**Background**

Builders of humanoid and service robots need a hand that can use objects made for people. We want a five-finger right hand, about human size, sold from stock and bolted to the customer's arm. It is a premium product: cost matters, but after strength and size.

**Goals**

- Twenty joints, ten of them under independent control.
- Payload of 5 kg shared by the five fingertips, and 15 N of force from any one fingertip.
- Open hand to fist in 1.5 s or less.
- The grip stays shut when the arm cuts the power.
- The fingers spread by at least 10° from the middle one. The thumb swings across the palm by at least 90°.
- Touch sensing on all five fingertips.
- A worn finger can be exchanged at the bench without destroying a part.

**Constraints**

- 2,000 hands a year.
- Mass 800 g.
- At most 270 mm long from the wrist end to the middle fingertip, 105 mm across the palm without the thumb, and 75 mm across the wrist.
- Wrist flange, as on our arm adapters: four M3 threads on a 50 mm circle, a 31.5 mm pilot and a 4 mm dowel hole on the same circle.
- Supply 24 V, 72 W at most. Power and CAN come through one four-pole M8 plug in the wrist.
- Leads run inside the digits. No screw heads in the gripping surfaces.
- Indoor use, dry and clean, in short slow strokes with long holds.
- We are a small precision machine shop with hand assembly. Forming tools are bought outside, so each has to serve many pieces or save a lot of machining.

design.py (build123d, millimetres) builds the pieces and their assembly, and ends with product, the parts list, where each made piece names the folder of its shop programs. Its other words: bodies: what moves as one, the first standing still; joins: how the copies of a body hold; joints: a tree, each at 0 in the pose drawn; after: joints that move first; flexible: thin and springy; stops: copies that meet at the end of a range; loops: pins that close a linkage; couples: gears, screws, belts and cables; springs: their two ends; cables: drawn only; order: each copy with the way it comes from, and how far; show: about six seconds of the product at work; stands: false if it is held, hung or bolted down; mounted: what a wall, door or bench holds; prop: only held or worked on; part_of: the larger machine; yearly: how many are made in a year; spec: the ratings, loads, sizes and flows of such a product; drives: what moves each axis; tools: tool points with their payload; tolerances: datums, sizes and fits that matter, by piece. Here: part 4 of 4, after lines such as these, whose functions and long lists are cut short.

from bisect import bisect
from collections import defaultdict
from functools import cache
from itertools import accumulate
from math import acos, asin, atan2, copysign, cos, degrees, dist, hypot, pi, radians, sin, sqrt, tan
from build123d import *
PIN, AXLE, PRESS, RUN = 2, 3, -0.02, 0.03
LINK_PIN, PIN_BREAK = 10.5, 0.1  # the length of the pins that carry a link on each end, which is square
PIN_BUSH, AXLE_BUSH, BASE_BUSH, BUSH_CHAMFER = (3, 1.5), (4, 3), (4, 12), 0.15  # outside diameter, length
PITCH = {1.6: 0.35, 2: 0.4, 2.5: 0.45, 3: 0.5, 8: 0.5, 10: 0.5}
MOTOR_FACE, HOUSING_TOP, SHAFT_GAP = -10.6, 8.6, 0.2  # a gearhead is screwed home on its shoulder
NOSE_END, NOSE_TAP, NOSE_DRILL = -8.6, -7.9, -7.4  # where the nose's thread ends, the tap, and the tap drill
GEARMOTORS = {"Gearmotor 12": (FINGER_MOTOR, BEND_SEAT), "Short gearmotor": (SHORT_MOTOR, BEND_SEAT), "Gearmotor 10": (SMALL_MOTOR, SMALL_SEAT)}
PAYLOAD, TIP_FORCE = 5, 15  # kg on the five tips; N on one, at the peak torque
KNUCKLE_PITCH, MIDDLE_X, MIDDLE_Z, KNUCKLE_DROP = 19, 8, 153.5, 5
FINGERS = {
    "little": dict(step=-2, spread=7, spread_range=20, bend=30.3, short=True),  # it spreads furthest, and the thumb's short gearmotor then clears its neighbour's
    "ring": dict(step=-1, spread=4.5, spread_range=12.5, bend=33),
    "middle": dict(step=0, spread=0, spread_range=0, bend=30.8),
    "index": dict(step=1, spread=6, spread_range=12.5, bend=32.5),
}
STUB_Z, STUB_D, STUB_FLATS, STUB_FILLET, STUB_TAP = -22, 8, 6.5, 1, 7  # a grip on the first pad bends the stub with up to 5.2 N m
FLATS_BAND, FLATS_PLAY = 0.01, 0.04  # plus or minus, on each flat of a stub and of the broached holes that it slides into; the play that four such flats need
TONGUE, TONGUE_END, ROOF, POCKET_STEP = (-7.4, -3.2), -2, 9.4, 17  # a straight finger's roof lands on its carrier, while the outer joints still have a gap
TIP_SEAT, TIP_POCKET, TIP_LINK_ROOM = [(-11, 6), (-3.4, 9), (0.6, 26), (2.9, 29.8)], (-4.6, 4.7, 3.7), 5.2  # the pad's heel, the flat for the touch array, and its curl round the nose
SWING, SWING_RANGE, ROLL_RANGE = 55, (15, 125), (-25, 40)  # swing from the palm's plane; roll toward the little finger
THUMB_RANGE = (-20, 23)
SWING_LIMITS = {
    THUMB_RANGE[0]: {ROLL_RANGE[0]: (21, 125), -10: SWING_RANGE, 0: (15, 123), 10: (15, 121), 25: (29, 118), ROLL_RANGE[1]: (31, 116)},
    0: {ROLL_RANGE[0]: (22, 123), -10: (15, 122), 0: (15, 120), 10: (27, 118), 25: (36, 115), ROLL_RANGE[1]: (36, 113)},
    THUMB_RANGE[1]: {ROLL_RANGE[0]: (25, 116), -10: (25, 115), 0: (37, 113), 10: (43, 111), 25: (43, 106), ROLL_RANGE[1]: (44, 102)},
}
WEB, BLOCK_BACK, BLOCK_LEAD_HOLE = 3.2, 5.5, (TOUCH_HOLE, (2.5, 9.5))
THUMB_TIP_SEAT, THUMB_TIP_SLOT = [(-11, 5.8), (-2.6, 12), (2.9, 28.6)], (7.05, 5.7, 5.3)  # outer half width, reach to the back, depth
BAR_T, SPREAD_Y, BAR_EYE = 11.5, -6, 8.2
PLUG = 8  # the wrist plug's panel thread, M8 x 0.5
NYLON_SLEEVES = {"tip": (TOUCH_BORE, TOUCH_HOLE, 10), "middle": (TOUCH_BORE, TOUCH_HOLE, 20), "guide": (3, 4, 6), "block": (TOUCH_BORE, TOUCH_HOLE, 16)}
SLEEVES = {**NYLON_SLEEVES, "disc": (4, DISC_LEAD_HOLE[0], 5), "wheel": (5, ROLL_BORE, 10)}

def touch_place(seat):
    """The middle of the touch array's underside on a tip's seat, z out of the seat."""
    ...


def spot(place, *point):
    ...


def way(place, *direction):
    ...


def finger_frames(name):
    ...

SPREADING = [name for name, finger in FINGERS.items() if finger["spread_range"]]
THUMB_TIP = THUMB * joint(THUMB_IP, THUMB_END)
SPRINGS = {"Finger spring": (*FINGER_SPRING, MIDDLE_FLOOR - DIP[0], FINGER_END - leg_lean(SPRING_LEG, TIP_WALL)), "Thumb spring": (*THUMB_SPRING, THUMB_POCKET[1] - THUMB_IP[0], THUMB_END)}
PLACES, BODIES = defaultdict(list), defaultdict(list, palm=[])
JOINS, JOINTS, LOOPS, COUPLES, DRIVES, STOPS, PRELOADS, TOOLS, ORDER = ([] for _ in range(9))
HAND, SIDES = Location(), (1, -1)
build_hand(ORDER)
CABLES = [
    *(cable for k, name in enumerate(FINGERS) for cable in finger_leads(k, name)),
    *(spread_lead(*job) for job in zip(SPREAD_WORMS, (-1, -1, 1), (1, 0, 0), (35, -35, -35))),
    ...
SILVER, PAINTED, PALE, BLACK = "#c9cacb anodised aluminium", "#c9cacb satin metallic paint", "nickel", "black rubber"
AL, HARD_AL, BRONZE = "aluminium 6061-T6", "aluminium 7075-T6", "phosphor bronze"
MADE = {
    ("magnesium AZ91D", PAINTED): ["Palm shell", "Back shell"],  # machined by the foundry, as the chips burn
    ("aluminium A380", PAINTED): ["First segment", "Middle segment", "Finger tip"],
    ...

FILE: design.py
STANDARD = {"Screw": "ISO4762", "Sunk screw": "ISO10642", "Set screw": "ISO4026"}  # every screw and gearhead nose goes in with medium thread lock
PINS = {name: f"hardened dowel pin {size} {'s6' if size.startswith(f'{PIN}x') else 'm6'}, {'square ends' if float(size.partition('x')[2]) == LINK_PIN else 'chamfered'}"
        for name in PLACES for kind, _, size in [name.rpartition(" ")] if kind == "Pin"}
ENCODER = "12-bit absolute magnetic encoder, 3.3 V, clocked serial output (SSI: clock in, data out)"
MOTORS = {
    "Gearmotor 12": (f"coreless DC gear motor 12 x 45 mm, 12 V 5 W 4.2 mNm 11500 rpm 8.2 ohm 0.13 mH, 36:1 planetary, with {ENCODER}", 26.5),
    "Short gearmotor": (f"coreless DC gear motor 12 x 28 mm, 12 V 3.5 W 1.55 mNm 28500 rpm 7.1 ohm 0.06 mH, 100:1 planetary, with {ENCODER}", 15),
    "Gearmotor 10": (f"coreless DC gear motor 12 x 28 mm, 12 V 3.5 W 1.55 mNm 28500 rpm 7.1 ohm 0.06 mH, 100:1 planetary of 10 mm, with {ENCODER}", 13.5),
}
BUSHES = {"Bush 2x1.5": (PIN, PIN_BUSH), "Bush 3x3": (AXLE, AXLE_BUSH), "Bush 3x12": (AXLE, BASE_BUSH)}  # bore D8 is 0.020 to 0.034 over size, and CD8 0.034 to 0.048
OPEN = {**{f"{name} bend": -finger["bend"] for name, finger in FINGERS.items()}, "thumb bend": THUMB_RANGE[0]}
FIST = {f"{name} bend": 68 - finger["bend"] for name, finger in FINGERS.items()}
SPREAD_OUT = {f"{name} spread": FINGERS[name]["spread_range"] - FINGERS[name]["spread"] for name in SPREADING}
TIP_LOADS = [{"on": tip, "newtons": TIP_FORCE, "at": spot(place, 0, 0, 0), "way": way(place, 0, 0, -1)}
             for tip, place in (("Finger tip-3", finger_frames("middle")[3] * touch_place(TIP_SEAT)), ("Thumb tip-1", THUMB_TIP * touch_place(THUMB_TIP_SEAT)))]
# A finger leans no further than its neighbour lets it, and the thumb swings all the way only while it is open and rolled outward; the controller keeps to this.
FULL_SWING = [{"thumb bend": bend, "thumb roll": roll} for bend, row in SWING_LIMITS.items() for roll, span in row.items() if span == SWING_RANGE][-1]
MAKE_WAY = {"little spread": {"ring spread": -FINGERS["ring"]["spread"]}, "ring spread": {"little spread": SPREAD_OUT["little spread"]}, "thumb swing": FULL_SWING}
FLATS = {"Finger carrier": ((0, SPREAD_Y, STUB_Z), STUB_FLATS - FLATS_PLAY), "Spread sector": ((0, 0, 0), STUB_FLATS), "Knuckle bar": ((MIDDLE_X, SPREAD_Y, MIDDLE_Z + STUB_Z), STUB_FLATS)}  # middle and width
NOTCH = [(TONGUE[1], 2), (-5.3, TONGUE_END)]  # a point on each face of a bend sector's notch
# The faces that carry a wheel's torque; where a flat or notch shares a pressed pin with its mate, both are cut from that pin's bore
DRIVING_FACES = {**{name: [(x + side * width / 2, y, z) for side in SIDES] for name, ((x, y, z), width) in FLATS.items()},
                 "Swing wheel": [(WEB, 0, 0)], "Hinge block": [(0, WEB, 0)], "Bend sector": [(*at, 0) for at in NOTCH], "Thumb segment": [(0, *at) for at in NOTCH]}

product = {
    "name": "Five-finger dexterous robot hand",
    "yearly": 2000,
    "pieces": {
        **{name: {"folder": name.lower().replace(" ", "_"), "material": material, "finish": finish, **({"flexible": True} if name in SPRINGS else {})} for (material, finish), names in MADE.items() for name in names},
        **{name: {"bought": f"{STANDARD[kind]} {size}"} for name in PLACES for kind, _, size in [name.rpartition(" ")] if kind in STANDARD},
        **{f"{name} case": {"bought": sold, "material": "steel", "finish": "steel", "grams": grams,
                            "threads": [{"male": True, "d": nose, "pitch": PITCH[nose], "from": [0, 0, MOTOR_FACE], "to": [0, 0, NOSE_END]}]} for name, (sold, grams) in MOTORS.items() for nose in GEARMOTORS[name][1][:1]},
        **{f"{name} shaft": {"bought": sold, "material": "steel", "finish": "steel"} for name, (sold, *_) in MOTORS.items()},

        **{f"Disc bearing {ring} ring": {"bought": "crossed roller bearing 15x26x5", "material": "bearing steel 100Cr6", "finish": "steel"} for ring in ("outer", "inner")},
        **{name: {"bought": f"solid bronze bush {bore}x{d}x{length}, chamfered, bore {'CD8' if bore == PIN else 'D8'} once pressed in", "material": BRONZE, "finish": "bronze"} for name, (bore, (d, length)) in BUSHES.items()},
        **{f"Thrust bearing {washer} washer": {"bought": "thrust ball bearing F3-8M 3x8x3.5, 590 N static", "material": "bearing steel 100Cr6", "finish": "steel"} for washer in ("shaft", "housing")},
        "Nose bush": {"bought": "solid bronze bush 3x5x3, chamfered", "material": BRONZE, "finish": "bronze"},
        "Spread bush": {"bought": "solid bronze bush 10x12x2.5, chamfered, each pair reamed H6 in line once pressed in", "material": BRONZE, "finish": "bronze"},
        "Worm shim": {"bought": "hardened shim ring 3x6, from a set of 0.1 to 0.5 in steps of 0.02", "material": "spring steel", "finish": "steel"},
        "Fork pin": {"bought": "hardened stepped dowel pin, shank 2 s6 x 1.8, head 2.5 h6 x 1.15", "material": "bearing steel 100Cr6", "finish": "steel"},
        "Thumb plug": {"bought": "keyed in-line plug and socket, 10 poles in two rows at 1 mm, 1 A, four of them to a 0.5 mm flex socket", "material": "PA6", "finish": "black plastic", "grams": 0.5},
        **{name: {"bought": sold, "material": "bearing steel 100Cr6", "finish": "steel"} for name, sold in PINS.items()},
        **{f"Lead sleeve {d}x{length}": {"bought": f"{kind} tube {bore}x{d}, {length} long", "material": material, "finish": finish}
           for size, (bore, d, length) in SLEEVES.items() for kind, material, finish in [("nylon", "PA6", "black plastic") if size in NYLON_SLEEVES else ("silicone", "silicone", BLACK)]},
        "Touch array": {"bought": "piezoresistive touch sensor module 6 x 12 cells with scanning chip, 3.3 V, serial output on a 0.7 mm four-core high-flex lead that ends in a 2.5 x 0.3 mm flex tab", "material": "FR4", "finish": "orange plastic", "grams": 0.2},
        "Tennis ball": {"bought": "tennis ball 67 mm", "material": "felt", "finish": "#66f038 felt", "grams": 57, "prop": True},
        "Wrist plug": {"bought": "M8 panel plug, 4 poles, 30 V 4 A", "material": "brass", "finish": "nickel", "grams": 5, "threads": [{"male": True, "d": PLUG, "pitch": PITCH[PLUG], "from": [0, 0, 0], "to": [0, 0, 4]}]},
    },
    "bodies": dict(BODIES),
    "joins": JOINS,  # glue: silicone adhesive on primed faces; flexible epoxy on the palm shell and the thumb's lid; between metals, a retaining compound that heat frees
    "joints": [{**j, **({"after": MAKE_WAY[j["name"]]} if j["name"] in MAKE_WAY else {})} for j in JOINTS],
    "loops": LOOPS,
    "couples": COUPLES,
    "drives": DRIVES,  # the worms lock by their lead angle of 4.8 degrees
    "stops": STOPS,  # one end of each range; at every start without good counts the controller runs the axes there at low current: bends, swing (and back to its middle), roll, swing again with the roll at zero, then ring, index and little spread
    "springs": PRELOADS,
    "tools": TOOLS,
    "tolerances": {name: {"features": [{"at": list(at), "place": FLATS_BAND} for at in faces]} for name, faces in DRIVING_FACES.items()},
    "order": ORDER,
    # Supply: 24 V, 3 A peak, with CAN from the arm through the wrist plug and the four-core supply lead to J1; the arm's stop button cuts it, and the worms hold.
    # Rails on the main board: 24 V behind a 3 A fuse; 12 V, 5 A from a step-down converter for the motors; 3.3 V, 0.5 A for logic, encoders and touch arrays.
    #   The converter can't sink current, so a 13 V suppressor diode on the 12 V rail takes what braking motors feed back.
    # Motors: five double bridges, each motor on a six-core lead (two cores for the winding; ground, 3.3 V, clock and data for the encoder):
    #   J2-J5 the finger bends, J6-J8 little, ring and index spread, J9 thumb roll, J10 thumb swing, J11 thumb bend. There are no brakes.
    #   The controller reads each motor's current at its shunt, and by PWM at 100 kHz holds its mean to the peak torque's: 0.75 A at the bends, 0.63 A at the others.
    #   The ripple's crests, 1 A and 0.87 A, stay under the bridges' own trips of 1.25 A and 1 A, which act only on a fault.
    #   From the current it sets the grip's force, finds the stops, reckons the winding's heat and keeps the rail under 5 A; all ten stalled take 3 A. A grip is held by the worms, with the motors off.
    # Encoders: one clock line to all ten, and a data line back from each; the controller reads their angles together 10,000 times a second, and counts the turns.
    # Touch arrays: a round four-core lead each (ground, 3.3 V, clock, data), whose flex tab goes into one of the latching sockets J12-J16. It is threaded tab first from the tip, and comes out the same way.
    # The thumb's harness is threaded through block, disc and roll wheel before the board goes on, and its motor lead then gets its keyed housing.
    # The thumb is tested by itself, and plugs into that harness under its lid.
    "cables": CABLES,
    "show": [
        {"move": {**OPEN, "thumb swing": -15}, "seconds": 0.9},
        {"move": {"ball": 110, **SPREAD_OUT, "thumb roll": -10, "thumb swing": -38}, "seconds": 0.9},
        {"move": {**dict.fromkeys(SPREAD_OUT, 0), "thumb roll": 20, "thumb swing": 45, "thumb bend": 10}, "seconds": 1.5},
        {"move": {**FIST, "thumb roll": -20, "thumb swing": 0, "thumb bend": -10}, "seconds": 1.3},
        {"move": OPEN, "seconds": 1.2},
        {"move": {"ball": 0, "thumb roll": 0}, "seconds": 0.7},
        {"move": dict.fromkeys(OPEN, 0), "seconds": 0.8},
    ],
    "stands": False,
    "mounted": ["Wrist plate-1"],
    "part_of": "robot arm",
    "spec": {"grams": 800, "volts": 24, "watts": 72, "loads": TIP_LOADS},
}
